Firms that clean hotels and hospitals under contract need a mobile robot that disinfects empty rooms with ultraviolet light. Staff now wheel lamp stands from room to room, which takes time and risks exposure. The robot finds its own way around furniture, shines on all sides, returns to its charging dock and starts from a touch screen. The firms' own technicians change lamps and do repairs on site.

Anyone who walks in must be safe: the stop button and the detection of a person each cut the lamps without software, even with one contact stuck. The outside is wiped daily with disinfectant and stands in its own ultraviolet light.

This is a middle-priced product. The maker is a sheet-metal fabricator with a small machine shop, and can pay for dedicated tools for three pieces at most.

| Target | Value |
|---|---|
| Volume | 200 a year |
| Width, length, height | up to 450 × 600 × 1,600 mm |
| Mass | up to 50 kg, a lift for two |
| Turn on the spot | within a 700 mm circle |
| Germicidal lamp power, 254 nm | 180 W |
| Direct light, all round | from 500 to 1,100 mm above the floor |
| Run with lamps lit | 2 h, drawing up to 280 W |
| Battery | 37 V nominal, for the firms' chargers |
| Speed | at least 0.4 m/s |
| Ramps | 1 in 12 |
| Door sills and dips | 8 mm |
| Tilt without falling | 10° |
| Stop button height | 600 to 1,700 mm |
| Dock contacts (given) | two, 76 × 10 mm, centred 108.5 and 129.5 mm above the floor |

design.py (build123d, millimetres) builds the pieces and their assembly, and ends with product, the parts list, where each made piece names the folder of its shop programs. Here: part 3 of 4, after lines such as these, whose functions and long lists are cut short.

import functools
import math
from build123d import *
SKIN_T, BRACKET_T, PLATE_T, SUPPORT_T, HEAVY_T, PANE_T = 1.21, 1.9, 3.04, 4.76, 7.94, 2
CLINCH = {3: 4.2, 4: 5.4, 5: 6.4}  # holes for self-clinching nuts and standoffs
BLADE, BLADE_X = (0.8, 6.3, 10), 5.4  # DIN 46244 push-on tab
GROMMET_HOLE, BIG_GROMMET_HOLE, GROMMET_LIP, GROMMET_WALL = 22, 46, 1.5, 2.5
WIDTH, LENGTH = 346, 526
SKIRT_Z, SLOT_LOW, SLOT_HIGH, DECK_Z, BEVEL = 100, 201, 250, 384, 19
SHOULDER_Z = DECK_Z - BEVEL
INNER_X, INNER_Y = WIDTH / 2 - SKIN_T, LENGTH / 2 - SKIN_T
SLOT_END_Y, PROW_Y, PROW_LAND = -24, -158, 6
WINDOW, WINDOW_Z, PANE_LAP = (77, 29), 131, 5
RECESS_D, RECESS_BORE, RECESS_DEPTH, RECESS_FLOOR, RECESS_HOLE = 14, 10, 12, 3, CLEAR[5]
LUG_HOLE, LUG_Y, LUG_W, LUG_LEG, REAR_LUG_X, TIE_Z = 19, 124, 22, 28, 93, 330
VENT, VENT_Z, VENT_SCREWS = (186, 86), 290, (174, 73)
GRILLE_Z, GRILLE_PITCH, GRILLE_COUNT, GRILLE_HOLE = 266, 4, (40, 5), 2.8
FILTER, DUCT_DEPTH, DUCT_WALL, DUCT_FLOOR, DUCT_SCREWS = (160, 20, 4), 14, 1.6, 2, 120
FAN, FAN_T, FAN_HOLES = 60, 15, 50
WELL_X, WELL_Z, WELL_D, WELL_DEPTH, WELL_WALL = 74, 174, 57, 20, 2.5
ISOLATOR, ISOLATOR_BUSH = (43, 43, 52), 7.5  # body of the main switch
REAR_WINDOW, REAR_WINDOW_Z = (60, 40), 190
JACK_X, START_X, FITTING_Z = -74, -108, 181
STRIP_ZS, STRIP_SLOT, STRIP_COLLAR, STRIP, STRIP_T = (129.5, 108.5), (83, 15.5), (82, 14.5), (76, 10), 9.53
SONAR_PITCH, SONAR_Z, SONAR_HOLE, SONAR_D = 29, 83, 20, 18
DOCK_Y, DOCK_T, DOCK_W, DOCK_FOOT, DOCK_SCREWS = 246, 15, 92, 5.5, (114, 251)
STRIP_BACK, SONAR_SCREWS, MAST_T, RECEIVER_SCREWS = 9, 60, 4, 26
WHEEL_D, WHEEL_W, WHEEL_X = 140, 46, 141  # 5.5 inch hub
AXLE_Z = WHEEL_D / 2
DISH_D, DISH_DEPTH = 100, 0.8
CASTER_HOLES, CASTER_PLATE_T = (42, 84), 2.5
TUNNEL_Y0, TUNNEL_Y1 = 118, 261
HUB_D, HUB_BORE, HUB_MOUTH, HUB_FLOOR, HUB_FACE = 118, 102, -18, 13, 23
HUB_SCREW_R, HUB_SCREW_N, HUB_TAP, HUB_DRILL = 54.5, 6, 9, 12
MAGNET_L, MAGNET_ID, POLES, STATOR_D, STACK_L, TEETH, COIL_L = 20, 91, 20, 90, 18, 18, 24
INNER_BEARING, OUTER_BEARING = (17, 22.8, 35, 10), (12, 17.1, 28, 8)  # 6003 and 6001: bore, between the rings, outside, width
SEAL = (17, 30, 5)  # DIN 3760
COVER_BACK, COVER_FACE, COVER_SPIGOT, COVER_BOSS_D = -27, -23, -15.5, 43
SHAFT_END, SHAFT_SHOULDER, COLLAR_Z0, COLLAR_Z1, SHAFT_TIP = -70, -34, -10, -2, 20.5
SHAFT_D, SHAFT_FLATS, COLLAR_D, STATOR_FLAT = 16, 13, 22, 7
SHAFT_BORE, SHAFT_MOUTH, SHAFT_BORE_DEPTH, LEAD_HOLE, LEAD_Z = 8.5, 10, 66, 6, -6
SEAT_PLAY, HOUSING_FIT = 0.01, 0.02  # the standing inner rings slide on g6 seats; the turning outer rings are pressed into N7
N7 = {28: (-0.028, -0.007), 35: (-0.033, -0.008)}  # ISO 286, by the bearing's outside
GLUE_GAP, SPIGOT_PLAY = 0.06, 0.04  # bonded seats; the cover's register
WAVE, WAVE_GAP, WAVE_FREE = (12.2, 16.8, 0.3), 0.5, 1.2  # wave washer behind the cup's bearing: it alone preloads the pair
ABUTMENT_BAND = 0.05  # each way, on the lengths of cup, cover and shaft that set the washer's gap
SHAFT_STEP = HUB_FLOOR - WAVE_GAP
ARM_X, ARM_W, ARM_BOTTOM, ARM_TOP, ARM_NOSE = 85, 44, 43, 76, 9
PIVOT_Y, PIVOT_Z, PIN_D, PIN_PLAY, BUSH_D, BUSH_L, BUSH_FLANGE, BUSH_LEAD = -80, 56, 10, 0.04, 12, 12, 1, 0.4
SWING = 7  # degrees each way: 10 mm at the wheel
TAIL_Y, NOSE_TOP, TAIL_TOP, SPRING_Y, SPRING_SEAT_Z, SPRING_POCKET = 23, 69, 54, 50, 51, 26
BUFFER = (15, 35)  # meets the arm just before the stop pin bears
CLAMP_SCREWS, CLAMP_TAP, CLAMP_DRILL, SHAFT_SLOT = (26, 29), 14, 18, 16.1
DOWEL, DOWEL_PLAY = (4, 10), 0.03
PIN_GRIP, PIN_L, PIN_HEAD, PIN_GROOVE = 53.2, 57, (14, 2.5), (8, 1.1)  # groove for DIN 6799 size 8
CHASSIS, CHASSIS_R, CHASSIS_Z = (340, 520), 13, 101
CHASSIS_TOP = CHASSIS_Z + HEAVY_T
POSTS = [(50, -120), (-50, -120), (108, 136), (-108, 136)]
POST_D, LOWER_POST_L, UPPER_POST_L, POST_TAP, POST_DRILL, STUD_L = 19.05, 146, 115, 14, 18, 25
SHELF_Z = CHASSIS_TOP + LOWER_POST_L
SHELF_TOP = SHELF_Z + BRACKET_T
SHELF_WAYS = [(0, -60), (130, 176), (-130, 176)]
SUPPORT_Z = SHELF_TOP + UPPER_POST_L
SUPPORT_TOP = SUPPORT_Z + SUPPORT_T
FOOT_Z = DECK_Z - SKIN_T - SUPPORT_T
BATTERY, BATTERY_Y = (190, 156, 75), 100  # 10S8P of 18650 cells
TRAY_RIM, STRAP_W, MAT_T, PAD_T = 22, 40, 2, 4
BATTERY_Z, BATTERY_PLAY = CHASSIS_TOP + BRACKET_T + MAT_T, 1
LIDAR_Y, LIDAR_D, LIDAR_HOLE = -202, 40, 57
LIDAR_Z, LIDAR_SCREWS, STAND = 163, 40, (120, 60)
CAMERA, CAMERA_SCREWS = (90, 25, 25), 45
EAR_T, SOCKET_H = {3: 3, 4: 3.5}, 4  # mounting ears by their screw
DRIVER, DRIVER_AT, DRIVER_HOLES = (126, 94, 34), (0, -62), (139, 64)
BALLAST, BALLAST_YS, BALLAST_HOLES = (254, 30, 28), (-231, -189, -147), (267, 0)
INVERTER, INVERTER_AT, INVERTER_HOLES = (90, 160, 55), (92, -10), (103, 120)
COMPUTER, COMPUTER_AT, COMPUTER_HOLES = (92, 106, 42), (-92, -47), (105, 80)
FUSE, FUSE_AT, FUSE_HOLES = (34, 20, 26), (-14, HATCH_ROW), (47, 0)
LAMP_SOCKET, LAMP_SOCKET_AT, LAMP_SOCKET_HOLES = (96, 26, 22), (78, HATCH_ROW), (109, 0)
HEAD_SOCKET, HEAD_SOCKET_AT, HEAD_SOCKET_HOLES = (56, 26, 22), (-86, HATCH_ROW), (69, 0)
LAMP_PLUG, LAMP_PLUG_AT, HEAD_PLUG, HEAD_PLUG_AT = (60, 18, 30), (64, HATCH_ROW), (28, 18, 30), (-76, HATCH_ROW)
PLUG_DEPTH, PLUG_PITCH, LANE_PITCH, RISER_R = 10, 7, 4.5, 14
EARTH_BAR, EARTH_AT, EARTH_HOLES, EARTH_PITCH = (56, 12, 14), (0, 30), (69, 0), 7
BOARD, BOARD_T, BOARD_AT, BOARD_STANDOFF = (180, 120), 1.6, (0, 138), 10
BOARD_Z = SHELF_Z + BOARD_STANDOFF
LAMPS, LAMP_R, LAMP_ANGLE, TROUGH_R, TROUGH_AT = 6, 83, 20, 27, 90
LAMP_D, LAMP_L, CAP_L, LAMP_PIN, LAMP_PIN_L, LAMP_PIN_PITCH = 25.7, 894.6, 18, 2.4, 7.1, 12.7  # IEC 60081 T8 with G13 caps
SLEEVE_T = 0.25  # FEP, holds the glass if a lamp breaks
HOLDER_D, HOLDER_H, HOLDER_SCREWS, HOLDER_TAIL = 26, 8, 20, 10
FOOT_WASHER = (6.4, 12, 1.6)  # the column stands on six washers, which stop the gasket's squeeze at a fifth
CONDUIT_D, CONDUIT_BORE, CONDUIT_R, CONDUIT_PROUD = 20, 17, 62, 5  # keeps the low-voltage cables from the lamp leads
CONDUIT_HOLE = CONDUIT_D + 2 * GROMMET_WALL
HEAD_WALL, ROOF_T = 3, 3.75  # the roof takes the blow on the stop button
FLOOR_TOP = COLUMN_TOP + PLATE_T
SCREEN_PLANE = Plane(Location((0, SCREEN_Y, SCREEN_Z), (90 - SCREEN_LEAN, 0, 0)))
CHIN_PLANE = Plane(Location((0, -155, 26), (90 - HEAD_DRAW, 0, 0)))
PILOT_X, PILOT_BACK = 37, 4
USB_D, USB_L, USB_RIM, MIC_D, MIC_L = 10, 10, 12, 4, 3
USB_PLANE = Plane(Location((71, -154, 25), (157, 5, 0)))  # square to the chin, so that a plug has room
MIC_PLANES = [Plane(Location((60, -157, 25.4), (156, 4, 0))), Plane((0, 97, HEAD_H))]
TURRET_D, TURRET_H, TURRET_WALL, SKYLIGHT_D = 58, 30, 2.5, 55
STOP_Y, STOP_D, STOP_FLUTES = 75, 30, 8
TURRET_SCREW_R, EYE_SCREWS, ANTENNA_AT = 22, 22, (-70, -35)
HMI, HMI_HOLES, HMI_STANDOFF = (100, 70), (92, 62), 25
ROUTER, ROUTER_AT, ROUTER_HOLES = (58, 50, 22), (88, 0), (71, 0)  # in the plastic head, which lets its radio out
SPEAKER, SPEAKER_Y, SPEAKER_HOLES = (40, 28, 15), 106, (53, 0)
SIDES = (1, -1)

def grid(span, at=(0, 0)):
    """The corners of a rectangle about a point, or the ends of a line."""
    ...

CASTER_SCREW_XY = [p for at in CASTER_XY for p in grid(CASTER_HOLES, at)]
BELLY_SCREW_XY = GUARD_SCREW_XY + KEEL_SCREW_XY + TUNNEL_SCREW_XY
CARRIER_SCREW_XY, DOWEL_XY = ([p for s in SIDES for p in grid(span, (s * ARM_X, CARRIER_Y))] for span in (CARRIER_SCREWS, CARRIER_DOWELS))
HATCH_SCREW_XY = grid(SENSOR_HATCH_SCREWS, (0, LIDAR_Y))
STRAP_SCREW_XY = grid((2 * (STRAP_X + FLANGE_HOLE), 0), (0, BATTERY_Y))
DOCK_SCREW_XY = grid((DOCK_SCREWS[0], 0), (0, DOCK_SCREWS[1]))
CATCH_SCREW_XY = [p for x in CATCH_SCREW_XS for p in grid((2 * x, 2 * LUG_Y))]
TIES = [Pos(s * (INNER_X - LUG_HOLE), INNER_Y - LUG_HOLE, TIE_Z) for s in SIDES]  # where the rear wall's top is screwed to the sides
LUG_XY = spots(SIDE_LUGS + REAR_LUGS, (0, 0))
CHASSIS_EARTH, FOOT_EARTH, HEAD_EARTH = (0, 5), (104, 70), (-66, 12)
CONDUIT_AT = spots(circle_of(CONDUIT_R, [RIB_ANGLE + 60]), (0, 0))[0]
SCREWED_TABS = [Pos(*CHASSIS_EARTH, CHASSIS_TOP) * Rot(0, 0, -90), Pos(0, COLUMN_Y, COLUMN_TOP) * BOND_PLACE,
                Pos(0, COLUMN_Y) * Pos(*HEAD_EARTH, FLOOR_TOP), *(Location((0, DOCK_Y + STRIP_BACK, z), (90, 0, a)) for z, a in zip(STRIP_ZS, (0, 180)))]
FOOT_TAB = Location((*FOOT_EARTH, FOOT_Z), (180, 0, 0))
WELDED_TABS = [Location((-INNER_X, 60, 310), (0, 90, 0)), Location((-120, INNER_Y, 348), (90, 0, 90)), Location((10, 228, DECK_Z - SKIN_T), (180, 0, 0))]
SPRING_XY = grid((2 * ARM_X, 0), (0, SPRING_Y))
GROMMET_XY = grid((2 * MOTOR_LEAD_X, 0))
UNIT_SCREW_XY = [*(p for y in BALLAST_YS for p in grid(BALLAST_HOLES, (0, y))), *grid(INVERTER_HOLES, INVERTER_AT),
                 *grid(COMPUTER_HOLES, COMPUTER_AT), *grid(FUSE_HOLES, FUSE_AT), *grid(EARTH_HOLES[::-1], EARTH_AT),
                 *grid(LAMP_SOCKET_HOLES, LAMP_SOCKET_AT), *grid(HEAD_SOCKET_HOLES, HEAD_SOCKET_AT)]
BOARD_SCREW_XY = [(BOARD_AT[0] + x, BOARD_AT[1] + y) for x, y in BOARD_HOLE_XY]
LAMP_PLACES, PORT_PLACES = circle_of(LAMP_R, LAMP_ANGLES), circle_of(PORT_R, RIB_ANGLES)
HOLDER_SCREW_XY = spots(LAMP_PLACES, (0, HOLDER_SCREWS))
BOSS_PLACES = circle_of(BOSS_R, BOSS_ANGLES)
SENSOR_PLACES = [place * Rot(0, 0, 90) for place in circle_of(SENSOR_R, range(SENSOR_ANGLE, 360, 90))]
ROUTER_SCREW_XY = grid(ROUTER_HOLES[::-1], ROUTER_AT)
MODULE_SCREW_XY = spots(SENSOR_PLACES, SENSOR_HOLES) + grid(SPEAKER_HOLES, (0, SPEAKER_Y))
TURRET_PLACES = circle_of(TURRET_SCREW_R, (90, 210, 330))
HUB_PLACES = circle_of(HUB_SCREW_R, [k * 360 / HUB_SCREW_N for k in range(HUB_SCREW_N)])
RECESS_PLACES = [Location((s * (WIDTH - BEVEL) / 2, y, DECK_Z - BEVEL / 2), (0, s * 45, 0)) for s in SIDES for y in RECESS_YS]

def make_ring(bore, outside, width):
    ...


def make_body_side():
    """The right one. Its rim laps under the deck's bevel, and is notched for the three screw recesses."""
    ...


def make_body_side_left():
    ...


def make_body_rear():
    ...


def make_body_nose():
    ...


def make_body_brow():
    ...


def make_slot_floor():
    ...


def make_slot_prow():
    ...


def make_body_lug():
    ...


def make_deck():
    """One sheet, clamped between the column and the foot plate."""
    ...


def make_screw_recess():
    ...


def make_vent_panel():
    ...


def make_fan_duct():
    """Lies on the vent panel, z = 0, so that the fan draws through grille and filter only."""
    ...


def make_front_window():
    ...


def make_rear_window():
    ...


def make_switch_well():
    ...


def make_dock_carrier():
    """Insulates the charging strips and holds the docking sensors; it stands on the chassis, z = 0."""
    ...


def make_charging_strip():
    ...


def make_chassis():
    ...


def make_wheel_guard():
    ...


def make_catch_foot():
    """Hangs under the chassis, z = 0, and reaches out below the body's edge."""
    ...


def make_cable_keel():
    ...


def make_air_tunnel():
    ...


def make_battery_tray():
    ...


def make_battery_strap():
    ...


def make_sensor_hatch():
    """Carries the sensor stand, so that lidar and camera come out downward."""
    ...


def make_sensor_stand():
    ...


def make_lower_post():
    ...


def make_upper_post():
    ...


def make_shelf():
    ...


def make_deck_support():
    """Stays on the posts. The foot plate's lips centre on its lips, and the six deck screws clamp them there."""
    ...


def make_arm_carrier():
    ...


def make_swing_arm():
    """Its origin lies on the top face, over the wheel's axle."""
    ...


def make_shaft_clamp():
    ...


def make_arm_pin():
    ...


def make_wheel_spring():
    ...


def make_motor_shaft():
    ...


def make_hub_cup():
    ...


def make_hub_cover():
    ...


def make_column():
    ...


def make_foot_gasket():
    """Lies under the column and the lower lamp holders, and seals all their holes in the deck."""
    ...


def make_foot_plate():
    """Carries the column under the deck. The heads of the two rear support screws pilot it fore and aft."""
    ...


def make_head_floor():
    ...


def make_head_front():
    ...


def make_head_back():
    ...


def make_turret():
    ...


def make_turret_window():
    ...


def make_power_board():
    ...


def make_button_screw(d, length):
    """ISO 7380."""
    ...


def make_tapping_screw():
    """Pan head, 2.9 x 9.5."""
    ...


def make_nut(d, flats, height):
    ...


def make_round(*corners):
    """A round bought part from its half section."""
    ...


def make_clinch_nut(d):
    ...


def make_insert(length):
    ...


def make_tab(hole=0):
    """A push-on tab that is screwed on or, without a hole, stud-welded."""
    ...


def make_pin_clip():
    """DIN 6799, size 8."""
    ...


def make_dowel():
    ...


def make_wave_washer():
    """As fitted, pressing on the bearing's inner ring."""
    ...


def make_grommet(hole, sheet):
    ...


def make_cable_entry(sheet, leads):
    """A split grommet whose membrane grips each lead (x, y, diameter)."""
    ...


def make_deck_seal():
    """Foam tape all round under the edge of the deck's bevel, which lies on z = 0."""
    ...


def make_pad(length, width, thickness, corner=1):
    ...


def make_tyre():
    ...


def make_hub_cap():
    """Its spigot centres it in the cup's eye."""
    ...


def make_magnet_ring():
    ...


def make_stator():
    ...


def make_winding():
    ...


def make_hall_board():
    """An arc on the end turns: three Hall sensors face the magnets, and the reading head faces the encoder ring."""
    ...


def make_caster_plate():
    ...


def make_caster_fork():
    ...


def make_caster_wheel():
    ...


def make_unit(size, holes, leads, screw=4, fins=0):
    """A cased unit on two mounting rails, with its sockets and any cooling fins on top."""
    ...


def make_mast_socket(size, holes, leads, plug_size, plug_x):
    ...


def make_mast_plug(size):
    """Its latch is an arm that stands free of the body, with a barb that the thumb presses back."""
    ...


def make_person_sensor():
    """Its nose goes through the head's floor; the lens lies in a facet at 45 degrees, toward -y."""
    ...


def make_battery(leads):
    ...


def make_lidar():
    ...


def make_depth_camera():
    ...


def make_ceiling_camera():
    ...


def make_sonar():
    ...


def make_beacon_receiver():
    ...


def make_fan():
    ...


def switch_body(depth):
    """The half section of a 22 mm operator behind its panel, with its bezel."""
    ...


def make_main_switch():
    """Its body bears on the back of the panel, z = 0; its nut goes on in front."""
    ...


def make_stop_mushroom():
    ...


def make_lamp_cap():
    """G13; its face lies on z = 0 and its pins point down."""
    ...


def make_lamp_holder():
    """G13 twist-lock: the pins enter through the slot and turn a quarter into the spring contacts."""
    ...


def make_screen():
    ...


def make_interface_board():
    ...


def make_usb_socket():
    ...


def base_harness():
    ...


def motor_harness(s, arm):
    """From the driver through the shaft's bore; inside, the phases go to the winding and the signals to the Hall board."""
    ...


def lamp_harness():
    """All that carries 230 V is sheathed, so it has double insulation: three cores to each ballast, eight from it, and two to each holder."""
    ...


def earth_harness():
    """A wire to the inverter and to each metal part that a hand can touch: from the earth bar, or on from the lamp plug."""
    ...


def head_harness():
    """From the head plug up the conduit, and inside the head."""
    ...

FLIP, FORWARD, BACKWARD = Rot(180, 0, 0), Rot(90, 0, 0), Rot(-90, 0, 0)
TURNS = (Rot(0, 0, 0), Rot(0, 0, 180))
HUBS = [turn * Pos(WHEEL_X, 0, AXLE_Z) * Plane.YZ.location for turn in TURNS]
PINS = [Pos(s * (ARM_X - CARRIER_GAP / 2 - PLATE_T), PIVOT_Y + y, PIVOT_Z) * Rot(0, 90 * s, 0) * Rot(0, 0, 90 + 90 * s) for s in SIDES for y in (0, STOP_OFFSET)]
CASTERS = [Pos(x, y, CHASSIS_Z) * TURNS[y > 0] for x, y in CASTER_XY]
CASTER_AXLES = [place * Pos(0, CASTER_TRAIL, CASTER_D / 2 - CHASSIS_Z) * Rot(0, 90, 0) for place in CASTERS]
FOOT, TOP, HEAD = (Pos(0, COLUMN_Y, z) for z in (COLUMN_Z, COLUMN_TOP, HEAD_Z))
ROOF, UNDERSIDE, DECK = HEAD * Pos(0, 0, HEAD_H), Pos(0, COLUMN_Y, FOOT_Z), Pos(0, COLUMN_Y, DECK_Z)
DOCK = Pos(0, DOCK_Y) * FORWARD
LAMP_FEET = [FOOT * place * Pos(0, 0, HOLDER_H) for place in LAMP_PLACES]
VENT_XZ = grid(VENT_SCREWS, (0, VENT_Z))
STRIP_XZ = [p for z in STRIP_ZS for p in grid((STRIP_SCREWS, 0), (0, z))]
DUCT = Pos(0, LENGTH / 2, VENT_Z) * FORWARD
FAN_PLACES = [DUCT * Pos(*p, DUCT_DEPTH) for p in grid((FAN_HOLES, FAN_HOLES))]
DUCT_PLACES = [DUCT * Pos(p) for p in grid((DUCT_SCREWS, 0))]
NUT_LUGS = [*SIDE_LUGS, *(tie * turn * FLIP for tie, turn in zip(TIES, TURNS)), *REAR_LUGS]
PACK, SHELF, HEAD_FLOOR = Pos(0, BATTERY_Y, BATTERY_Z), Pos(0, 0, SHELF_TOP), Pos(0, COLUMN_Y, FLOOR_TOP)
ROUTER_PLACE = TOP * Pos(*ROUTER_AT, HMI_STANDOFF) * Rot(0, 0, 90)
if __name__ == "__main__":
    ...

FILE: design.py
    WHEELS = ((1, 1, "left"), (2, -1, "right"))
    CABLES = [*base_harness(), *(cable for _, s, name in WHEELS for cable in motor_harness(s, f"{name} arm")), *lamp_harness(), *earth_harness(), *head_harness()]

    def sockets(size, *places):
        """The leads that end on top of a unit of this size."""
        ends = [((place.inverse() * Pos(*cable["through"][k][1])).position, cable["d"]) for place in places for cable in CABLES for k in (0, -1)]
        return sorted({(round(p.X), round(p.Y), d) for p, d in ends if abs(p.Z - size[2]) < 0.1 and abs(p.X) < size[0] / 2 and abs(p.Y) < size[1] / 2})

    def entry(place, sheet):
        """A membrane grommet there, pierced by the leads that pass."""
        spans = [(*(Vector(point[1]) - place.position for point in span), cable["d"]) for cable in CABLES for span in zip(cable["through"], cable["through"][1:])]
        return place * make_cable_entry(sheet, [(a.X, a.Y, d) for a, b, d in spans if a.Z * b.Z < 0 and math.hypot(a.X, a.Y) < BIG_GROMMET_HOLE / 2])

    def mast_socket(size, at, holes, plug_size, plug_at):
        return SHELF * Pos(at) * make_mast_socket(size, holes, sockets(size, SHELF * Pos(at)), plug_size, plug_at[0] - at[0])

    screw = functools.cache(make_button_screw)
    lug, recess, strip, guard = make_body_lug(), make_screw_recess(), make_charging_strip(), make_wheel_guard()
    catch_foot = make_catch_foot()
    lower_post, upper_post, stud = make_lower_post(), make_upper_post(), make_round((0, 0), (3, 0), (3, -STUD_L), (0, -STUD_L))
    carrier, arm, clamp, pin, clip, spring = make_arm_carrier(), make_swing_arm(), make_shaft_clamp(), make_arm_pin(), make_pin_clip(), make_wheel_spring()
    bush = make_round((PIN_D / 2, -BUSH_L), (BUSH_D / 2, -BUSH_L), (BUSH_D / 2, 0), (9, 0), (9, BUSH_FLANGE), (PIN_D / 2, BUSH_FLANGE))
    buffer = make_round((0, 6), (2, 6), (2, 0), (BUFFER[0] / 2, 0), (BUFFER[0] / 2, 10 - BUFFER[1]), (4, -BUFFER[1]), (0, -BUFFER[1]))
    shaft, cup, cover, tyre = make_motor_shaft(), make_hub_cup(), make_hub_cover(), make_tyre()
    stator, winding, magnets, hall_board = make_stator(), make_winding(), make_magnet_ring(), make_hall_board()
    encoder_ring, seal = make_ring(COVER_BOSS_D + GLUE_GAP, 52, 2.5), make_ring(*SEAL)
    cover_rings, cup_rings = ([make_ring(*b[k:k + 2], b[3]) for k in (0, 1)] for b in (INNER_BEARING, OUTER_BEARING))
    caster_plate, caster_fork, caster_wheel = make_caster_plate(), make_caster_fork(), make_caster_wheel()
    tube = make_round((0, CAP_L), (LAMP_D / 2 + SLEEVE_T, CAP_L), (LAMP_D / 2 + SLEEVE_T, LAMP_L - CAP_L), (0, LAMP_L - CAP_L))
    cap, holder, lead_bush = make_lamp_cap(), make_lamp_holder(), make_ring(LEAD_HOLE - 1.5, LEAD_HOLE, 9)
    ballast = make_unit(BALLAST, BALLAST_HOLES, sockets(BALLAST, *(SHELF * Pos(0, y) for y in BALLAST_YS)))
    person_sensor, microphone = make_person_sensor(), make_round((0, -MIC_L), (MIC_D / 2, -MIC_L), (MIC_D / 2, 0.1), (1, 0.1), (1, -0.4), (0, -0.4))
    speaker = make_unit(SPEAKER, SPEAKER_HOLES, sockets(SPEAKER, HEAD_FLOOR * Pos(0, SPEAKER_Y)), 3)
    driver = make_unit(DRIVER, DRIVER_HOLES, sockets(DRIVER, Pos(*DRIVER_AT, CHASSIS_TOP)))
    inverter = make_unit(INVERTER, INVERTER_HOLES, sockets(INVERTER, SHELF * Pos(INVERTER_AT)), fins=11)
    computer = make_unit(COMPUTER, COMPUTER_HOLES, sockets(COMPUTER, SHELF * Pos(COMPUTER_AT)), fins=11)
    router = make_unit(ROUTER, ROUTER_HOLES, sockets(ROUTER, ROUTER_PLACE), 3)
    fuse_holder = make_unit(FUSE, FUSE_HOLES, sockets(FUSE, SHELF * Pos(FUSE_AT)))
    motor_grommet, shelf_grommet = make_grommet(GROMMET_HOLE, HEAVY_T), make_grommet(BIG_GROMMET_HOLE, BRACKET_T)
    switch_nut, tapping_screw = make_nut(22, 25, 4), make_tapping_screw()
    clinch_nut, insert = functools.cache(make_clinch_nut), functools.cache(make_insert)
    screwed_tab, welded_tab, duct_bush = make_tab(4.3), make_tab(), make_ring(3, 6, DUCT_DEPTH - DUCT_FLOOR)
    earth_bar = make_unit(EARTH_BAR, EARTH_HOLES, sockets(EARTH_BAR, SHELF * Pos(EARTH_AT) * Rot(0, 0, 90)))
    cable_seal = make_round((3, -2), (5.5, -2), (5.5, 0), (SHAFT_BORE / 2, 0), (SHAFT_BORE / 2, 10), (3, 10))
    foot_washer, conduit = make_ring(*FOOT_WASHER), make_ring(CONDUIT_BORE, CONDUIT_D, FLOOR_TOP - FOOT_Z + 2 * CONDUIT_PROUD)
    hub_cap = make_hub_cap()
    dowel, wave_washer = make_dowel(), make_wave_washer()
    board_standoff, head_standoff = make_ring(3, CLINCH[3], BOARD_STANDOFF), make_ring(3, CLINCH[3], HMI_STANDOFF)
    jack = make_round((0, -13), (3.25, -13), (3.25, -8), (4, -8), (4, 0), (5, 0), (5, 2), (2.8, 2), (2.8, -7), (1, -7), (1, 1), (0, 1))
    pilot = make_round((0, -PILOT_BACK), (1.5, -PILOT_BACK), (1.5, 6), (0.8, 7), (0, 7))

    assembly = Compound(children=[
        Pos(0, 0, CHASSIS_Z) * make_chassis(),  # Chassis-1
        *[place * caster_plate for place in CASTERS],  # Caster plate
        *[place * caster_fork for place in CASTERS],  # Caster fork
        *[place * caster_wheel for place in CASTER_AXLES],  # Caster wheel
        *[Pos(*p, CHASSIS_Z - CASTER_PLATE_T) * FLIP * screw(5, 10) for p in CASTER_SCREW_XY],  # Caster screw
        *[Pos(0, 0, CHASSIS_Z) * turn * guard for turn in TURNS],  # Wheel guard
        Pos(0, 0, CHASSIS_Z) * make_cable_keel(),  # Cable keel-1
        Pos(0, TUNNEL_Y0, CHASSIS_Z) * make_air_tunnel(),  # Air tunnel-1
        *[Pos(*p, CHASSIS_Z - BRACKET_T) * FLIP * screw(4, 8) for p in BELLY_SCREW_XY],  # Belly screw
        *[Pos(0, s * LUG_Y, CHASSIS_Z) * turn * catch_foot for s in SIDES for turn in TURNS],  # Catch foot
        *[Pos(*p, CHASSIS_Z - HEAVY_T) * FLIP * screw(5, 14) for p in CATCH_SCREW_XY],  # Catch screw

        *[hub * shaft for hub in HUBS],  # Motor shaft
        *[hub * Pos(0, LEAD_HOLE / 2, LEAD_Z) * BACKWARD * lead_bush for hub in HUBS],  # Lead bush
        *[hub * Pos(0, 0, SHAFT_END) * cable_seal for hub in HUBS],  # Cable seal
        *[hub * stator for hub in HUBS],  # Stator
        *[hub * winding for hub in HUBS],  # Stator winding
        *[hub * Pos(0, 0, -COIL_L / 2) * hall_board for hub in HUBS],  # Hall board
        *[hub * magnets for hub in HUBS],  # Magnet ring
        *[hub * cup for hub in HUBS],  # Hub cup
        *[hub * cover for hub in HUBS],  # Hub cover
        *[hub * tyre for hub in HUBS],  # Tyre
        *[hub * Pos(0, 0, COVER_SPIGOT) * encoder_ring for hub in HUBS],  # Encoder ring
        *[hub * Pos(0, 0, COVER_BACK + 0.5) * seal for hub in HUBS],  # Shaft seal
        *[hub * Pos(0, 0, COLLAR_Z0 - INNER_BEARING[3]) * cover_rings[0] for hub in HUBS],  # Cover bearing inner
        *[hub * Pos(0, 0, COLLAR_Z0 - INNER_BEARING[3]) * cover_rings[1] for hub in HUBS],  # Cover bearing outer
        *[hub * Pos(0, 0, HUB_FLOOR) * cup_rings[0] for hub in HUBS],  # Cup bearing inner
        *[hub * Pos(0, 0, HUB_FLOOR) * cup_rings[1] for hub in HUBS],  # Cup bearing outer
        *[hub * place * Pos(0, 0, COVER_FACE) * FLIP * screw(3, 12) for hub in HUBS for place in HUB_PLACES],  # Hub screw
        *[hub * Pos(0, 0, SHAFT_STEP) * wave_washer for hub in HUBS],  # Wave washer
        *[hub * Pos(0, 0, HUB_FACE - DISH_DEPTH) * hub_cap for hub in HUBS],  # Hub cap

        *[Pos(s * ARM_X, PIVOT_Y, CHASSIS_Z) * carrier for s in SIDES],  # Arm carrier
        *[Pos(*p, CHASSIS_Z - PLATE_T) * FLIP * screw(6, 10) for p in CARRIER_SCREW_XY],  # Carrier screw
        *[Pos(*p, CHASSIS_Z - PLATE_T) * dowel for p in DOWEL_XY],  # Carrier dowel
        *[Pos(s * ARM_X, 0, ARM_TOP) * arm for s in SIDES],  # Swing arm
        *[Pos(s * ARM_X + t * ARM_W / 2, PIVOT_Y, PIVOT_Z) * Rot(0, 90 * t, 0) * bush for s in SIDES for t in SIDES],  # Pivot bush
        *[place * pin for place in PINS],  # Arm pin
        *[place * Pos(0, 0, PIN_GRIP + 0.05) * clip for place in PINS],  # Pin clip
        *[Pos(s * ARM_X, 0, AXLE_Z + SHAFT_FLATS / 2) * clamp for s in SIDES],  # Shaft clamp
        *[Pos(*p, AXLE_Z + SHAFT_FLATS / 2 + HEAVY_T) * screw(5, 20) for s in SIDES for p in grid(CLAMP_SCREWS, (s * ARM_X, 0))],  # Clamp screw
        *[Pos(*p, SPRING_SEAT_Z) * spring for p in SPRING_XY],  # Wheel spring
        *[Pos(*p, CHASSIS_Z) * buffer for p in SPRING_XY],  # Bump stop
        *[Pos(*p, CHASSIS_Z) * motor_grommet for p in GROMMET_XY],  # Chassis grommet

        Pos(0, BATTERY_Y, CHASSIS_TOP) * make_battery_tray(),  # Battery tray-1
        Pos(0, BATTERY_Y, BATTERY_Z - MAT_T) * make_pad(BATTERY[0] - 6, BATTERY[1] - 6, MAT_T),  # Battery mat-1
        PACK * make_battery(sockets(BATTERY, PACK)),  # Battery-1
        Pos(0, BATTERY_Y, BATTERY_Z + BATTERY[2]) * make_pad(140, STRAP_W - 4, PAD_T),  # Strap pad-1
        Pos(0, BATTERY_Y, CHASSIS_TOP + BRACKET_T) * make_battery_strap(),  # Battery strap-1
        *[Pos(*p, CHASSIS_TOP + 2 * BRACKET_T) * screw(5, 10) for p in STRAP_SCREW_XY],  # Strap screw
        Pos(*DRIVER_AT, CHASSIS_TOP) * driver,  # Servo driver-1
        *[Pos(*p, CHASSIS_TOP + EAR_T[4]) * screw(4, 10) for p in grid(DRIVER_HOLES, DRIVER_AT)],  # Driver screw
        Pos(0, LIDAR_Y, CHASSIS_Z - BRACKET_T) * make_sensor_hatch(),  # Sensor hatch-1
        Pos(0, LIDAR_Y, CHASSIS_Z) * make_sensor_stand(),  # Sensor stand-1
        *[Pos(*p, CHASSIS_Z - BRACKET_T) * FLIP * screw(4, 8) for p in HATCH_SCREW_XY],  # Hatch screw
        Pos(0, LIDAR_Y, LIDAR_Z) * make_lidar(),  # Lidar-1
        *[Pos(*p, LIDAR_Z - BRACKET_T) * FLIP * screw(3, 6) for p in grid((LIDAR_SCREWS, LIDAR_SCREWS), (0, LIDAR_Y))],  # Lidar screw
        Pos(0, LIDAR_Y - STAND[1] / 2, WINDOW_Z) * FORWARD * make_depth_camera(),  # Depth camera-1
        *[Pos(s * CAMERA_SCREWS / 2, LIDAR_Y - STAND[1] / 2 + BRACKET_T, WINDOW_Z) * BACKWARD * screw(3, 6) for s in SIDES],  # Camera screw
        Pos(0, DOCK_Y, CHASSIS_TOP) * make_dock_carrier(),  # Dock carrier-1
        *[Pos(*p, CHASSIS_TOP + DOCK_FOOT) * screw(4, 12) for p in DOCK_SCREW_XY],  # Dock screw
        *[DOCK * Pos(0, z, -STRIP_BACK - STRIP_T) * strip for z in STRIP_ZS],  # Charging strip
        *[DOCK * Pos(p) * screw(3, 14) for p in STRIP_XZ],  # Strip screw
        DOCK * Pos(0, SONAR_Z) * make_sonar(),  # Sonar-1
        *[DOCK * Pos(s * SONAR_SCREWS / 2, SONAR_Z, BOARD_T) * tapping_screw for s in SIDES],  # Sonar screw
        DOCK * Pos(0, REAR_WINDOW_Z, -MAST_T) * FLIP * make_beacon_receiver(),  # Beacon receiver-1
        *[DOCK * Pos(s * RECEIVER_SCREWS / 2, REAR_WINDOW_Z) * screw(3, 8) for s in SIDES],  # Receiver screw

        Pos(-WIDTH / 2, 0, SKIRT_Z) * Plane.YZ.location * make_body_side(),  # Body side-1
        TURNS[1] * Pos(-WIDTH / 2, 0, SKIRT_Z) * Plane.YZ.location * make_body_side_left(),  # Body side left-1
        Pos(0, LENGTH / 2, SKIRT_Z) * FORWARD * make_body_rear(),  # Body rear-1
        Pos(0, -LENGTH / 2, SKIRT_Z) * make_body_nose(),  # Body nose-1
        Pos(0, 0, SLOT_HIGH) * make_body_brow(),  # Body brow-1
        Pos(0, 0, SLOT_LOW - SKIN_T) * make_slot_floor(),  # Slot floor-1

        Pos(0, PROW_Y, SLOT_LOW) * make_slot_prow(),  # Slot prow-1
        *[place * lug for place in NUT_LUGS + [tie * Rot(0, 0, 90) for tie in TIES]],  # Body lug
        *[place * Pos(0, 0, PLATE_T) * clinch_nut(5) for place in NUT_LUGS],  # Lug nut
        *[Pos(*p, CHASSIS_Z) * FLIP * screw(5, 14) for p in LUG_XY],  # Body screw
        *[tie * Pos(0, 0, PLATE_T) * screw(5, 10) for tie in TIES],  # Tie screw
        Pos(0, -INNER_Y, WINDOW_Z) * BACKWARD * make_front_window(),  # Front window-1
        Pos(0, INNER_Y, REAR_WINDOW_Z) * FORWARD * make_rear_window(),  # Rear window-1
        Pos(WELL_X, INNER_Y, WELL_Z) * FORWARD * make_switch_well(),  # Switch well-1
        Pos(WELL_X, INNER_Y - WELL_DEPTH - WELL_WALL, WELL_Z) * BACKWARD * make_main_switch(),  # Main switch-1
        Pos(WELL_X, INNER_Y - WELL_DEPTH, WELL_Z) * BACKWARD * switch_nut,  # Panel nut-1
        Pos(START_X, LENGTH / 2, FITTING_Z) * BACKWARD * make_round(*switch_body(22), (9, 2), (9, 3), (0, 3.4)),  # Start button-1
        Pos(START_X, INNER_Y, FITTING_Z) * FORWARD * switch_nut,  # Panel nut-2
        Pos(JACK_X, LENGTH / 2, FITTING_Z) * BACKWARD * jack,  # Charging jack-1
        Pos(JACK_X, INNER_Y, FITTING_Z) * FORWARD * make_nut(8, 13, 4),  # Jack nut-1
        *[Pos(x, INNER_Y, z) * FORWARD * clinch_nut(3) for x, z in VENT_XZ],  # Vent nut
        Pos(0, LENGTH / 2 + SKIN_T, VENT_Z) * FORWARD * make_vent_panel(),  # Vent panel-1
        Pos(0, LENGTH / 2, GRILLE_Z) * FORWARD * make_pad(*FILTER, corner=5),  # Dust filter-1
        *[place * duct_bush for place in DUCT_PLACES],  # Duct bush
        DUCT * make_fan_duct(),  # Fan duct-1
        *[place * Pos(0, 0, DUCT_DEPTH) * screw(3, 6) for place in DUCT_PLACES],  # Duct screw
        *[place * insert(8) for place in FAN_PLACES],  # Fan insert
        DUCT * Pos(0, 0, DUCT_DEPTH) * make_fan(),  # Fan-1
        *[place * Pos(0, 0, FAN_T) * screw(4, 20) for place in FAN_PLACES],  # Fan screw
        *[Pos(x, LENGTH / 2 + SKIN_T, z) * BACKWARD * screw(3, 6) for x, z in VENT_XZ],  # Vent screw

        *[Pos(*p, CHASSIS_TOP) * lower_post for p in POSTS],  # Lower post
        *[Pos(*p, SHELF_TOP) * upper_post for p in POSTS],  # Upper post
        *[Pos(*p, SHELF_Z + (BRACKET_T + STUD_L) / 2) * stud for p in POSTS],  # Post stud
        *[Pos(*p, CHASSIS_Z) * FLIP * screw(6, 20) for p in POSTS],  # Post screw
        *[Pos(*p, SUPPORT_TOP) * screw(6, 16) for p in POSTS],  # Support screw
        Pos(0, 0, SHELF_Z) * make_shelf(),  # Shelf-1
        Pos(*SHELF_WAYS[0], SHELF_Z) * shelf_grommet,  # Shelf grommet-1
        entry(Pos(*SHELF_WAYS[1], SHELF_Z), BRACKET_T),  # Switch grommet-1
        entry(Pos(*SHELF_WAYS[2], SHELF_Z), BRACKET_T),  # Battery grommet-1
        *[Pos(0, y, SHELF_TOP) * ballast for y in BALLAST_YS],  # Lamp ballast
        Pos(*INVERTER_AT, SHELF_TOP) * inverter,  # Inverter-1
        Pos(*COMPUTER_AT, SHELF_TOP) * computer,  # Computer-1
        mast_socket(LAMP_SOCKET, LAMP_SOCKET_AT, LAMP_SOCKET_HOLES, LAMP_PLUG, LAMP_PLUG_AT),  # Lamp socket-1
        mast_socket(HEAD_SOCKET, HEAD_SOCKET_AT, HEAD_SOCKET_HOLES, HEAD_PLUG, HEAD_PLUG_AT),  # Head socket-1
        SHELF * Pos(*LAMP_PLUG_AT, LAMP_SOCKET[2] - PLUG_DEPTH) * make_mast_plug(LAMP_PLUG),  # Lamp plug-1
        SHELF * Pos(*HEAD_PLUG_AT, HEAD_SOCKET[2] - PLUG_DEPTH) * make_mast_plug(HEAD_PLUG),  # Head plug-1
        Pos(*FUSE_AT, SHELF_TOP) * fuse_holder,  # Fuse holder-1
        Pos(*EARTH_AT, SHELF_TOP) * Rot(0, 0, 90) * earth_bar,  # Earth bar-1
        *[place * welded_tab for place in WELDED_TABS],  # Earth tab
        *[place * screwed_tab for place in [*SCREWED_TABS, FOOT_TAB]],  # Terminal tab
        *[place * Pos(0, 0, BLADE[0]) * screw(4, 6) for place in SCREWED_TABS],  # Terminal screw
        FOOT_TAB * Pos(0, 0, BLADE[0]) * screw(4, 5),  # Foot earth screw-1
        *[Pos(*p, SHELF_TOP + EAR_T[4]) * screw(4, 8) for p in UNIT_SCREW_XY],  # Unit screw
        *[Pos(*p, SHELF_Z) * FLIP * clinch_nut(4) for p in UNIT_SCREW_XY],  # Shelf nut
        *[Pos(*p, SHELF_Z) * board_standoff for p in BOARD_SCREW_XY],  # Board standoff
        Pos(*BOARD_AT, BOARD_Z) * make_power_board(),  # Power board-1
        *[Pos(*p, BOARD_Z + BOARD_T) * screw(3, 6) for p in BOARD_SCREW_XY],  # Board screw
        Pos(0, 0, SUPPORT_Z) * make_deck_support(),  # Deck support-1
        *[place * Pos(0, 0, -RECESS_DEPTH - 2 * SUPPORT_T) * FLIP * clinch_nut(5) for place in RECESS_PLACES],  # Support nut
        Pos(0, 0, DECK_Z) * make_deck(),  # Deck-1
        Pos(0, 0, SHOULDER_Z) * make_deck_seal(),  # Deck seal-1
        *[place * recess for place in RECESS_PLACES],  # Screw recess
        *[place * Pos(0, 0, RECESS_FLOOR - RECESS_DEPTH) * screw(5, 16) for place in RECESS_PLACES],  # Deck screw

        Pos(0, 0, FOOT_Z) * make_foot_plate(),  # Foot plate-1
        entry(UNDERSIDE, DECK_Z - FOOT_Z),  # Foot grommet-1
        DECK * make_foot_gasket(),  # Foot gasket-1
        *[DECK * place * foot_washer for place in PORT_PLACES],  # Foot washer
        FOOT * make_column(),  # Column-1
        UNDERSIDE * Pos(*CONDUIT_AT, -CONDUIT_PROUD) * conduit,  # Conduit-1
        UNDERSIDE * Pos(CONDUIT_AT) * make_grommet(CONDUIT_HOLE, DECK_Z - FOOT_Z),  # Lower conduit grommet-1
        TOP * Pos(CONDUIT_AT) * make_grommet(CONDUIT_HOLE, PLATE_T),  # Upper conduit grommet-1
        *[UNDERSIDE * place * FLIP * screw(6, 20) for place in PORT_PLACES],  # Column screw
        *[TOP * place * Pos(0, 0, PLATE_T) * screw(6, 20) for place in PORT_PLACES],  # Column screw
        *[FOOT * place * holder for place in LAMP_PLACES],  # Lamp holder
        *[TOP * place * FLIP * holder for place in LAMP_PLACES],  # Lamp holder
        *[UNDERSIDE * Pos(p) * FLIP * screw(3, 12) for p in HOLDER_SCREW_XY],  # Lower holder screw
        *[TOP * Pos(*p, PLATE_T) * screw(3, 8) for p in HOLDER_SCREW_XY],  # Upper holder screw
        *[place * tube for place in LAMP_FEET],  # Lamp
        *[place * end * cap for place in LAMP_FEET for end in (Pos(), Pos(0, 0, LAMP_L) * FLIP)],  # Lamp cap

        TOP * make_head_floor(),  # Head floor-1
        entry(TOP, PLATE_T),  # Head grommet-1
        TOP * Pos(HEAD_EARTH) * FLIP * clinch_nut(4),  # Earth nut-1
        *[TOP * Pos(p) * head_standoff for p in grid(HMI_HOLES) + ROUTER_SCREW_XY],  # Head standoff
        TOP * Pos(0, 0, HMI_STANDOFF) * make_interface_board(),  # Interface board-1
        *[TOP * Pos(*p, HMI_STANDOFF + BOARD_T) * screw(3, 6) for p in grid(HMI_HOLES)],  # Interface screw
        ROUTER_PLACE * router,  # Router-1
        *[TOP * Pos(*p, HMI_STANDOFF + EAR_T[3]) * screw(3, 8) for p in ROUTER_SCREW_XY],  # Router screw
        *[HEAD_FLOOR * place * person_sensor for place in SENSOR_PLACES],  # Person sensor
        HEAD_FLOOR * Pos(0, SPEAKER_Y) * speaker,  # Speaker-1
        *[TOP * Pos(*p, PLATE_T + EAR_T[3]) * screw(3, 6) for p in MODULE_SCREW_XY],  # Module screw
        HEAD * make_head_front(),  # Head front-1
        HEAD * make_head_back(),  # Head back-1
        *[TOP * place * Pos(0, 0, PLATE_T) * FLIP * insert(4) for place in BOSS_PLACES],  # Head insert
        *[TOP * place * FLIP * screw(4, 8) for place in BOSS_PLACES],  # Head screw
        HEAD * SCREEN_PLANE.location * make_screen(),  # Screen-1
        HEAD * USB_PLANE.location * make_usb_socket(),  # Service socket-1
        *[HEAD * plane.location * microphone for plane in MIC_PLANES],  # Microphone
        HEAD * CHIN_PLANE.location * Pos(PILOT_X, 0) * pilot,  # Pilot light-1
        ROOF * Pos(*ANTENNA_AT, -ROOF_T) * FLIP * make_pad(12, 45, 1),  # Antenna-1
        ROOF * make_turret(),  # Turret-1
        ROOF * Pos(0, 0, TURRET_H - PANE_T) * make_turret_window(),  # Turret window-1
        *[ROOF * place * Pos(0, 0, -ROOF_T) * FLIP * tapping_screw for place in TURRET_PLACES],  # Turret screw
        ROOF * Rot(0, 0, 90) * make_ceiling_camera(),  # Ceiling camera-1
        *[ROOF * Pos(0, s * EYE_SCREWS / 2, -ROOF_T) * FLIP * screw(3, 8) for s in SIDES],  # Roof screw
        ROOF * Pos(0, STOP_Y) * make_round(*switch_body(34), (0, 2)),  # Stop switch-1
        ROOF * Pos(0, STOP_Y) * make_stop_mushroom(),  # Stop mushroom-1
        ROOF * Pos(0, STOP_Y, -ROOF_T) * FLIP * switch_nut,  # Panel nut-3
    ])

    WHITE, BLACK, ZINC, SMOKED = "#f4f4f6 paint", "black paint", "zinc steel", "#20232c plastic"
    SHEET, PLATE, ALUMINIUM = "steel DC01", "structural steel S355", "aluminium 6061-T6"
    MOTOR = "frameless outer-rotor brushless motor 36 V 100 W, 102 x 24, 3.5 N m rated, 7 N m peak, N38SH magnets"
    ENCODER = "magnetic encoder kit 5 V, 1400 lines, with three Hall sensors"
    CASTER = "swivel castor 65 mm, double ball race, polyurethane tread, 50 kg"
    LAMP = "UV-C lamp T8 30 W G13, 254 nm, in a shatter-retaining FEP sleeve"
    MEMBRANE = "split membrane grommet 46, with strain relief"
    STOP = "emergency stop switch 22 mm, 2 NC, twist release"
    ABOVE, BELOW, AHEAD, BEHIND = [0, 0, 1], [0, 0, -1], [0, -1, 0], [0, 1, 0]
    CORNERS = list(enumerate(("front left", "front right", "rear left", "rear right"), 1))

    def made(material, finish, *names):
        return {name: {"folder": name.lower().replace(" ", "_"), "material": material, "finish": finish} for name in names}

    def standard(what, *names, **more):
        return {name: {"bought": what, **more} for name in names}

    def unit(what, finish, material, grams, **more):
        return {"bought": what, "finish": finish, "material": material, "grams": grams, **more}

    def m3_holes(span):
        return [{"male": False, "d": 3, "pitch": 0.5, "from": [*p, 0], "to": [*p, 6]} for p in grid(span)]

    def thread(male, d, pitch, to):
        return [{"male": male, "d": d, "pitch": pitch, "from": [0, 0, 0], "to": [0, 0, to]}]

    def bearing_housing(bearing, abutment, way, register):
        """The limits of a hub half's bearing seat, which runs that way from its abutment; the datums are the joint's face and its register."""
        *_, outside, width = bearing
        return {"datums": [[0, HUB_SCREW_R, HUB_MOUTH], [0, register / 2, HUB_MOUTH + 1]],
                "features": [{"at": [0, 0, abutment + way * width / 2], "size": [round(limit + HOUSING_FIT, 3) for limit in N7[outside]]},
                             {"at": [0, outside / 2 - 1, abutment], "place": ABUTMENT_BAND}]}

    def copies(name, count, batch=1):
        """The names of that many copies; batch 2 gives the next as many."""
        return [f"{name}-{k + 1}" for k in range((batch - 1) * count, batch * count)]

    def put(names, way=None, travel=30, **more):
        return {"put": [names] if isinstance(names, str) else names, **({"from": list(way), "travel": travel} if way else {}), **more}

    def group(name, steps, way, travel):
        return [{"group": name, "steps": steps}, put("@" + name, way, travel)]

    def drive_module(k, s, name):
        """Each bearing is pressed into its housing by its outer ring, and then slides on to the shaft."""
        out, inboard = [s, 0, 0], [-s, 0, 0]
        hub = [put(f"Motor shaft-{k}"), put(f"Lead bush-{k}", ABOVE), put([f"Stator-{k}", f"Stator winding-{k}"], out, 40), put(f"Hall board-{k}", inboard, 70),
               put(f"Wave washer-{k}", out),
               *group(f"{name} rotor", [put(f"Hub cup-{k}"), put([f"Cup bearing inner-{k}", f"Cup bearing outer-{k}"], inboard, 45),
                                        put(f"Magnet ring-{k}", inboard, 40), put(f"Tyre-{k}", out, 55)], out, 55),
               *group(f"{name} cover", [put(f"Hub cover-{k}"), put([f"Cover bearing inner-{k}", f"Cover bearing outer-{k}"], out),
                                        put(f"Encoder ring-{k}", out), put(f"Shaft seal-{k}", inboard)], inboard, 70),
               put(copies("Hub screw", HUB_SCREW_N, k), inboard), put(f"Cable seal-{k}", inboard), put(f"Hub cap-{k}", out)]
        return [*group(f"{name} drive", [
            put(f"Swing arm-{k}"), put(f"Pivot bush-{2 * k - 1}", [1, 0, 0]), put(f"Pivot bush-{2 * k}", [-1, 0, 0]),
            *group(f"{name} hub", hub, ABOVE, 110), put(f"Shaft clamp-{k}", ABOVE, 80), put(copies("Clamp screw", 4, k), ABOVE),
            put(f"Wheel spring-{k}", ABOVE, 60)], BELOW, 100), put(copies("Arm pin", 2, k), inboard, 60), put(copies("Pin clip", 2, k), BELOW)]

    def lamp_step(k, place):
        return put([f"Lamp-{k}", *copies("Lamp cap", 2, k)], place.x_axis.direction, 80, turn={"at": list(place.position), "axis": ABOVE, "angle": 90})

    def nutted_lug(k, way):
        return group(f"lug {k + 1}", [put(LUGS[k]), put(LUG_NUTS[k], NUT_LUGS[k].z_axis.direction)], way, 40)

    def terminal(k, way):
        return put(f"Terminal tab-{k}", way, 15), put(f"Terminal screw-{k}", way, 15)

    SHELF_GROMMETS = ["Shelf grommet-1", "Switch grommet-1", "Battery grommet-1"]
    LEFT, RIGHT = "Body side left-1", "Body side-1"
    SHELF_NUTS, LUG_NUTS, LUGS = copies("Shelf nut", len(UNIT_SCREW_XY)), copies("Lug nut", len(NUT_LUGS)), copies("Body lug", len(NUT_LUGS + TIES))

    product = {
        "name": "UV-C disinfection robot",
        "yearly": 200,
        "pieces": {
            **made(SHEET, WHITE, "Body side", "Body side left", "Body rear", "Body nose", "Body brow", "Slot floor", "Slot prow", "Body lug", "Deck", "Vent panel"),
            **made(SHEET, BLACK, "Wheel guard", "Cable keel", "Air tunnel", "Sensor hatch", "Sensor stand"),
            **made(SHEET, ZINC, "Battery tray", "Battery strap", "Shelf"),
            **made(PLATE, ZINC, "Shaft clamp", "Arm carrier"),
            **made(PLATE, BLACK, "Catch foot"),
            **made("aluminium 5052-H32", "aluminium", "Deck support", "Foot plate"),
            **made("stainless steel 303", "stainless steel", "Arm pin"),
            **made("steel C45", "blackened steel", "Motor shaft"),
            **made("spring steel", "blackened steel", "Wheel spring"),
            **made(ALUMINIUM, "aluminium", "Lower post", "Upper post", "Head floor"),
            **made(ALUMINIUM, BLACK, "Chassis", "Swing arm", "Hub cup", "Hub cover", "Screw recess"),
            **made("aluminium 6063-T6", "aluminium", "Column"),
            **made("copper", "gold", "Charging strip"),
            **made("silicone", "white rubber", "Foot gasket"),
            **made("acrylic", SMOKED, "Front window", "Rear window", "Turret window"),
            **made("ABS", WHITE, "Head front", "Head back"),
            **made("PA12", WHITE, "Turret", "Switch well"),
            **made("PA12", "black plastic", "Dock carrier", "Fan duct"),
            **made("FR4", "green plastic", "Power board"),
            # Screws of hubs, clamps, carriers, casters, feet, posts and column have a locking patch
            **standard("ISO7380 M3x6", "Lidar screw", "Camera screw", "Board screw", "Interface screw", "Module screw", "Duct screw"),
            **standard("ISO7380 M3x6", "Vent screw", finish="stainless steel"),
            **standard("ISO7380 M3x8", "Receiver screw", "Upper holder screw", "Roof screw", "Router screw"),
            **standard("ISO7380 M3x12", "Hub screw", "Lower holder screw"),
            **standard("ISO7380 M3x14", "Strip screw"),
            **standard("ISO7380 M4x5", "Foot earth screw"),
            **standard("ISO7380 M4x6", "Terminal screw"),
            **standard("ISO7380 M4x8", "Belly screw", "Hatch screw", "Head screw", "Unit screw"),
            **standard("ISO7380 M4x10", "Driver screw"),
            **standard("ISO7380 M4x12", "Dock screw"),
            **standard("ISO7380 M4x20", "Fan screw"),
            **standard("ISO7380 M5x10", "Caster screw", "Strap screw", "Tie screw"),
            **standard("ISO7380 M5x14", "Body screw", "Catch screw"),
            **standard("ISO7380 M5x16", "Deck screw", finish="blackened steel"),
            **standard("ISO7380 M5x20", "Clamp screw"),
            **standard("ISO7380 M6x10", "Carrier screw"),
            **standard("ISO7380 M6x16", "Support screw"),
            **standard("ISO7380 M6x20", "Column screw", "Post screw"),
            **standard("ISO7089 M6", "Foot washer", finish="stainless steel"),
            **standard(f"ISO2338 {DOWEL[0]}x{DOWEL[1]}", "Carrier dowel"),
            **standard("TAPPING 2.9x9.5", "Sonar screw", "Turret screw"),
            **standard(f"ROD M6x{STUD_L}", "Post stud"),
            **standard("ISO4035 M8x1", "Jack nut"),
            **standard("CLINCH M3", "Vent nut"),
            **standard("CLINCH M4", "Shelf nut", "Earth nut"),
            **standard("CLINCH M5", "Lug nut", "Support nut"),
            **standard(f"STANDOFF M3x{BOARD_STANDOFF}", "Board standoff"),
            **standard(f"STANDOFF M3x{HMI_STANDOFF}", "Head standoff"),
            **standard("INSERT M4x4", "Head insert"),
            **standard("INSERT M4x8", "Fan insert"),
            **standard("DIN6799 8", "Pin clip"),
            # Both bearings are sealed and have C3 clearance, 11 to 25 microns
            **standard("BEARING 6003", "Cover bearing inner", "Cover bearing outer"),
            **standard("BEARING 6001", "Cup bearing inner", "Cup bearing outer"),
            **standard("JACK 5.5x2.1", "Charging jack"),
            "Caster plate": unit(CASTER, BLACK, "steel", 120),
            "Caster fork": unit(CASTER, BLACK, "steel", 170),
            "Caster wheel": unit(CASTER, "black plastic", "PA6", 80),
            "Stator": unit(MOTOR, "steel", "steel", 440),
            "Stator winding": unit(MOTOR, "copper", "copper", 210),
            "Magnet ring": unit(MOTOR, "steel", "steel", 220),
            "Hall board": unit(ENCODER, "green plastic", "FR4", 5),
            "Encoder ring": unit(ENCODER, "dark grey plastic", "steel", 10),
            "Tyre": unit("solid polyurethane tyre 140 x 46", "black rubber", "TPU", 240),
            "Shaft seal": unit("radial shaft seal DIN 3760 17x30x5", "black rubber", "rubber NBR", 5),
            "Wave washer": unit(f"wave spring washer 12 x 17, {WAVE_FREE} high", "blackened steel", "spring steel", 0.2, flexible=True),
            "Hub cap": unit("self-adhesive cover cap 40 mm, for a 24 mm hole", "black plastic", "PC", 1.3),
            "Pivot bush": unit("flanged plain bush 10x12x13", "dark grey plastic", "acetal (POM)", 1),
            "Bump stop": unit("rubber buffer 15 x 35 with M4 stud", "black rubber", "rubber NR", 9, threads=thread(True, 4, 0.7, 6)),
            "Chassis grommet": unit("grommet 22 for 8 mm", "black rubber", "rubber EPDM", 2),
            "Shelf grommet": unit("grommet 46 for 2 mm", "black rubber", "rubber EPDM", 3),
            "Switch grommet": unit(MEMBRANE + ", for 2 mm and six leads", "black rubber", "rubber EPDM", 6),
            "Battery grommet": unit(MEMBRANE + ", for 2 mm and five leads", "black rubber", "rubber EPDM", 6),
            "Foot grommet": unit(MEMBRANE + ", for 6 mm", "black rubber", "rubber EPDM", 12),
            "Head grommet": unit(MEMBRANE + ", for 3 mm", "black rubber", "rubber EPDM", 8),
            "Lower conduit grommet": unit("conduit grommet 25 x 20 for 6 mm", "black rubber", "rubber EPDM", 2),
            "Upper conduit grommet": unit("conduit grommet 25 x 20 for 3 mm", "black rubber", "rubber EPDM", 2),
            "Conduit": unit("rigid conduit 20 mm, IEC 61386", "light grey plastic", "PVC", 115),
            "Strap pad": unit("self-adhesive foam tape 6 mm", "black rubber", "foam", 3),  # squeezed by a third
            "Deck seal": unit("self-adhesive closed-cell foam tape 5 x 1.5", "white rubber", "foam", 2),  # squeezed by a third
            "Cable seal": unit("cable sealing bush 9 x 6", "black rubber", "rubber NBR", 0.6),  # its wall is squeezed by a sixth
            "Duct bush": unit("weld-on threaded bush M3, 6 x 12", WHITE, "steel", 2, threads=thread(False, 3, 0.5, DUCT_DEPTH - DUCT_FLOOR)),
            "Earth bar": unit("earth terminal bar, 5 ways", "brass", "brass", 45),
            "Earth tab": unit("weld-on earth tab 6.3 x 0.8", "copper", "steel", 0.8),
            "Terminal tab": unit("screw-on tab 6.3 x 0.8 with toothed eye M4, tinned", "tin", "brass", 0.7),
            "Battery mat": unit("self-adhesive rubber sheet 2 mm", "black rubber", "rubber EPDM", 60),
            "Lead bush": unit("silicone sleeve 6 x 4.5", "white rubber", "silicone", 0.1),
            "Dust filter": unit("filter foam 4 mm, 30 ppi", "dark grey plastic", "foam", 1),
            "Battery": unit("lithium-ion battery pack 37 V 20.8 Ah with BMS protection and thermistor", "#2a5db0 plastic", "PVC", 4300),
            "Servo driver": unit("two-channel hub servo driver 24 to 48 V, 15 A a channel, CAN, soft start, shorts the windings when it has no power", "dark grey paint", "aluminium", 430),
            "Lamp ballast": unit("electronic ballast 230 V for two 30 W T8 lamps", "light grey paint", "steel", 230),
            "Inverter": unit("isolated sine inverter 30 to 44 V in, 230 V 300 VA out, soft start, overload and thermal cut-out", "aluminium", "aluminium", 750),
            "Computer": unit("fanless navigation computer 12 V 12 W", "dark grey paint", "aluminium", 480),
            "Router": unit("wireless router 5 V 2 W", "white plastic", "ABS", 50),
            "Fuse holder": unit("fuse holder with blade fuse 58 V 20 A", "black plastic", "PA6", 25),
            "Lamp socket": unit("surface socket, 24 ways and leading earth, 600 V", "light grey plastic", "PA6", 50),
            "Lamp plug": unit("latching plug, 24 ways and leading earth, 600 V", "light grey plastic", "PA6", 30),
            "Head socket": unit("surface socket, 12 ways and Ethernet", "black plastic", "PA6", 30),
            "Head plug": unit("latching plug, 12 ways and Ethernet", "black plastic", "PA6", 15),
            "Fan": unit("fan 60 x 15, 12 V 1.5 W", "black plastic", "PBT-GF30", 35),
            "Lidar": unit("2D lidar 12 V 3 W, 270 degrees, 20 m", "#161c30 plastic", "PC", 160, threads=m3_holes((LIDAR_SCREWS, LIDAR_SCREWS))),
            "Depth camera": unit("USB depth camera 5 V 2 W", "aluminium", "aluminium", 72, threads=m3_holes((CAMERA_SCREWS, 0))),
            "Ceiling camera": unit("USB infrared navigation camera 5 V 1 W", "black plastic", "ABS", 20, threads=m3_holes((EYE_SCREWS, 0))),
            "Sonar": unit("ultrasonic range module 3.3 V", "aluminium", "FR4", 12),
            "Beacon receiver": unit("infrared docking receiver 3.3 V", "black plastic", "ABS", 8, threads=m3_holes((RECEIVER_SCREWS, 0))),
            "Person sensor": unit("infrared thermopile array presence sensor 12 V 0.4 W, 110 degrees, two fail-open contacts", "white plastic", "ABS", 12),
            "Main switch": unit("rotary main switch 22 mm, two poles, 48 V 25 A", "light grey plastic", "PA6", 110, threads=thread(True, 22, 1, ISOLATOR_BUSH)),
            "Start button": unit("push button switch 22 mm, 1 NO", "white plastic", "PA6", 20, threads=thread(True, 22, 1, -11)),
            "Stop switch": unit(STOP, "light grey plastic", "PA6", 30, threads=thread(True, 22, 1, -11)),
            "Stop mushroom": unit(STOP, "#b3141c plastic", "PA6", 8),
            "Panel nut": unit("panel nut M22x1", "nickel", "brass", 4, threads=thread(False, 22, 1, 4)),
            "Lamp": unit(LAMP, "#6fe9ff plastic", "glass", 163),
            "Lamp cap": unit(LAMP, "aluminium", "aluminium", 5),
            "Lamp holder": unit("twist-lock lampholder G13 with spring contacts, ceramic", "white plastic", "ceramic", 10, threads=m3_holes((0, HOLDER_SCREWS))),
            "Screen": unit("7 inch IPS touch display 5 V 3 W", "#3a24b8 plastic", "glass", 190),
            "Interface board": unit("Android single-board computer 12 V 4 W, 1 GB, 8 GB", "green plastic", "FR4", 60),
            "Speaker": unit("boxed speaker 4 ohm 3 W", "black plastic", "ABS", 20),
            "Service socket": unit("micro USB panel socket", "black plastic", "PA6", 2),
            "Microphone": unit("electret microphone capsule 4 mm with leads", "black plastic", "ABS", 0.3),
            "Pilot light": unit("blue pilot LED 3 mm with leads", "#7fd0ff plastic", "PC", 0.2),
            "Antenna": unit("self-adhesive Wi-Fi antenna", "black plastic", "FR4", 1),
        },
        "bodies": {
            "frame": [],
            **{f"{name} arm": [*(f"{piece}-{k}" for piece in ("Swing arm", "Shaft clamp", "Motor shaft", "Lead bush", "Cable seal", "Stator", "Stator winding", "Hall board",
                                                              "Cover bearing inner", "Cup bearing inner", "Wave washer")),
                               *copies("Pivot bush", 2, k), *copies("Clamp screw", 4, k)] for k, _, name in WHEELS},
            **{f"{name} wheel": [*(f"{piece}-{k}" for piece in ("Hub cup", "Hub cover", "Tyre", "Magnet ring", "Encoder ring", "Shaft seal", "Hub cap",
                                                                "Cover bearing outer", "Cup bearing outer")),
                                 *copies("Hub screw", HUB_SCREW_N, k)] for k, _, name in WHEELS},
            **{f"{name} fork": [f"Caster fork-{k}"] for k, name in CORNERS},
            **{f"{name} caster": [f"Caster wheel-{k}"] for k, name in CORNERS},
        },
        "joins": [
            # TIG, ground flush outside
            *([wall, f"{piece}-1", "weld"] for wall in (LEFT, RIGHT) for piece in ("Body nose", "Body brow", "Slot floor")),
            ["Body nose-1", "Slot floor-1", "weld"], ["Slot prow-1", "Slot floor-1", "weld"], ["Slot prow-1", "Body brow-1", "weld"],
            # spot welds and stud welds
            *([name, wall, "weld"] for name, wall in zip(LUGS, [LEFT, LEFT, RIGHT, RIGHT, LEFT, RIGHT] + ["Body rear-1"] * 4)),
            *([name, sheet, "weld"] for name, sheet in zip(copies("Earth tab", 3), (RIGHT, "Body rear-1", "Deck-1"))),
            *([name, "Vent panel-1", "weld"] for name in copies("Duct bush", 2)), ["Sensor stand-1", "Sensor hatch-1", "weld"],
            ["Front window-1", "Body nose-1", "glue"], ["Rear window-1", "Body rear-1", "glue"], ["Switch well-1", "Body rear-1", "glue"],
            ["Strap pad-1", "Battery strap-1", "glue"], ["Battery mat-1", "Battery tray-1", "glue"], ["Turret window-1", "Turret-1", "glue"],
            ["Deck seal-1", "Deck-1", "glue"], ["Microphone-1", "Head front-1", "glue"], ["Microphone-2", "Head back-1", "glue"],
            *([f"{piece}-1", "Head front-1", "glue"] for piece in ("Head back", "Screen", "Service socket", "Pilot light", "Antenna")),
            # clinched: the sheet flows into an undercut behind a knurl
            *([name, "Body rear-1", "press"] for name in copies("Vent nut", 4)),
            *([name, lug_name, "press"] for name, lug_name in zip(LUG_NUTS, LUGS)),
            *([name, "Shelf-1", "press"] for name in copies("Board standoff", 6) + SHELF_NUTS),
            *([name, "Deck support-1", "press"] for name in copies("Support nut", 6)),
            *([name, "Head floor-1", "press"] for name in [*copies("Head standoff", 6), "Earth nut-1"]),
            # knurled, and melted in
            *([name, half, "press"] for k, half in enumerate(("Head front-1", "Head back-1"), 1) for name in copies("Head insert", 2, k)),
            *([name, "Fan duct-1", "press"] for name in copies("Fan insert", 4)),
            # the grommets' lips spring over the sheet
            *([name, "Chassis-1", "snap"] for name in copies("Chassis grommet", 2)),
            *([name, "Shelf-1", "snap"] for name in SHELF_GROMMETS),
            ["Foot grommet-1", "Foot plate-1", "snap"], ["Head grommet-1", "Head floor-1", "snap"],
            ["Lower conduit grommet-1", "Foot plate-1", "snap"], ["Upper conduit grommet-1", "Head floor-1", "snap"],
            # the plugs latch in their sockets
            ["Lamp plug-1", "Lamp socket-1", "snap"], ["Head plug-1", "Head socket-1", "snap"],
            # seals, bushes and grommets are sold oversize and drawn as fitted
            ["Conduit-1", "Lower conduit grommet-1", "press"], ["Conduit-1", "Upper conduit grommet-1", "press"],
            *([f"{a}-{k}", f"{b}-{k}", how] for k in (1, 2) for a, b, how in (
                ("Stator", "Motor shaft", "glue"), ("Hall board", "Stator winding", "glue"), ("Magnet ring", "Hub cup", "glue"), ("Tyre", "Hub cup", "glue"),
                ("Encoder ring", "Hub cover", "glue"), ("Lead bush", "Motor shaft", "glue"), ("Cable seal", "Motor shaft", "press"),
                ("Hub cap", "Hub cup", "glue"), ("Shaft seal", "Hub cover", "press"), ("Cover bearing outer", "Hub cover", "press"), ("Cup bearing outer", "Hub cup", "press"))),
            *([name, "Chassis-1", "press"] for name in copies("Carrier dowel", len(DOWEL_XY))),
            *([name, f"Swing arm-{k}", "press"] for k in (1, 2) for name in copies("Pivot bush", 2, k)),
            # a twist lock: a quarter turn takes the lamps' pins past the detents of the spring contacts
            *([f"Lamp cap-{2 * k + end + 1}", f"Lamp holder-{k + end * LAMPS + 1}", "snap"] for k in range(LAMPS) for end in (0, 1)),
        ],
        "joints": [
            *({"name": f"{name} suspension", "type": "hinge", "on": "frame", "moves": f"{name} arm", "at": [s * ARM_X, PIVOT_Y, PIVOT_Z], "axis": [1, 0, 0],
               "range": [-SWING, SWING]} for _, s, name in WHEELS),  # the wheel follows a dip or a sill of 10 mm
            *({"name": f"{name} drive", "type": "hinge", "on": f"{name} arm", "moves": f"{name} wheel", "at": [s * WHEEL_X, 0, AXLE_Z], "axis": [1, 0, 0]} for _, s, name in WHEELS),
            *({"name": f"{name} swivel", "type": "hinge", "on": "frame", "moves": f"{name} fork", "at": list(CASTERS[k - 1].position), "axis": ABOVE} for k, name in CORNERS),
            *({"name": f"{name} roll", "type": "hinge", "on": f"{name} fork", "moves": f"{name} caster", "at": list(CASTER_AXLES[k - 1].position), "axis": [1, 0, 0]} for k, name in CORNERS),
        ],
        "stops": [{"joint": f"{name} suspension", "at": s * SWING, "between": [f"Swing arm-{k}", f"Arm pin-{2 * k}"]} for k, _, name in WHEELS for s in SIDES],
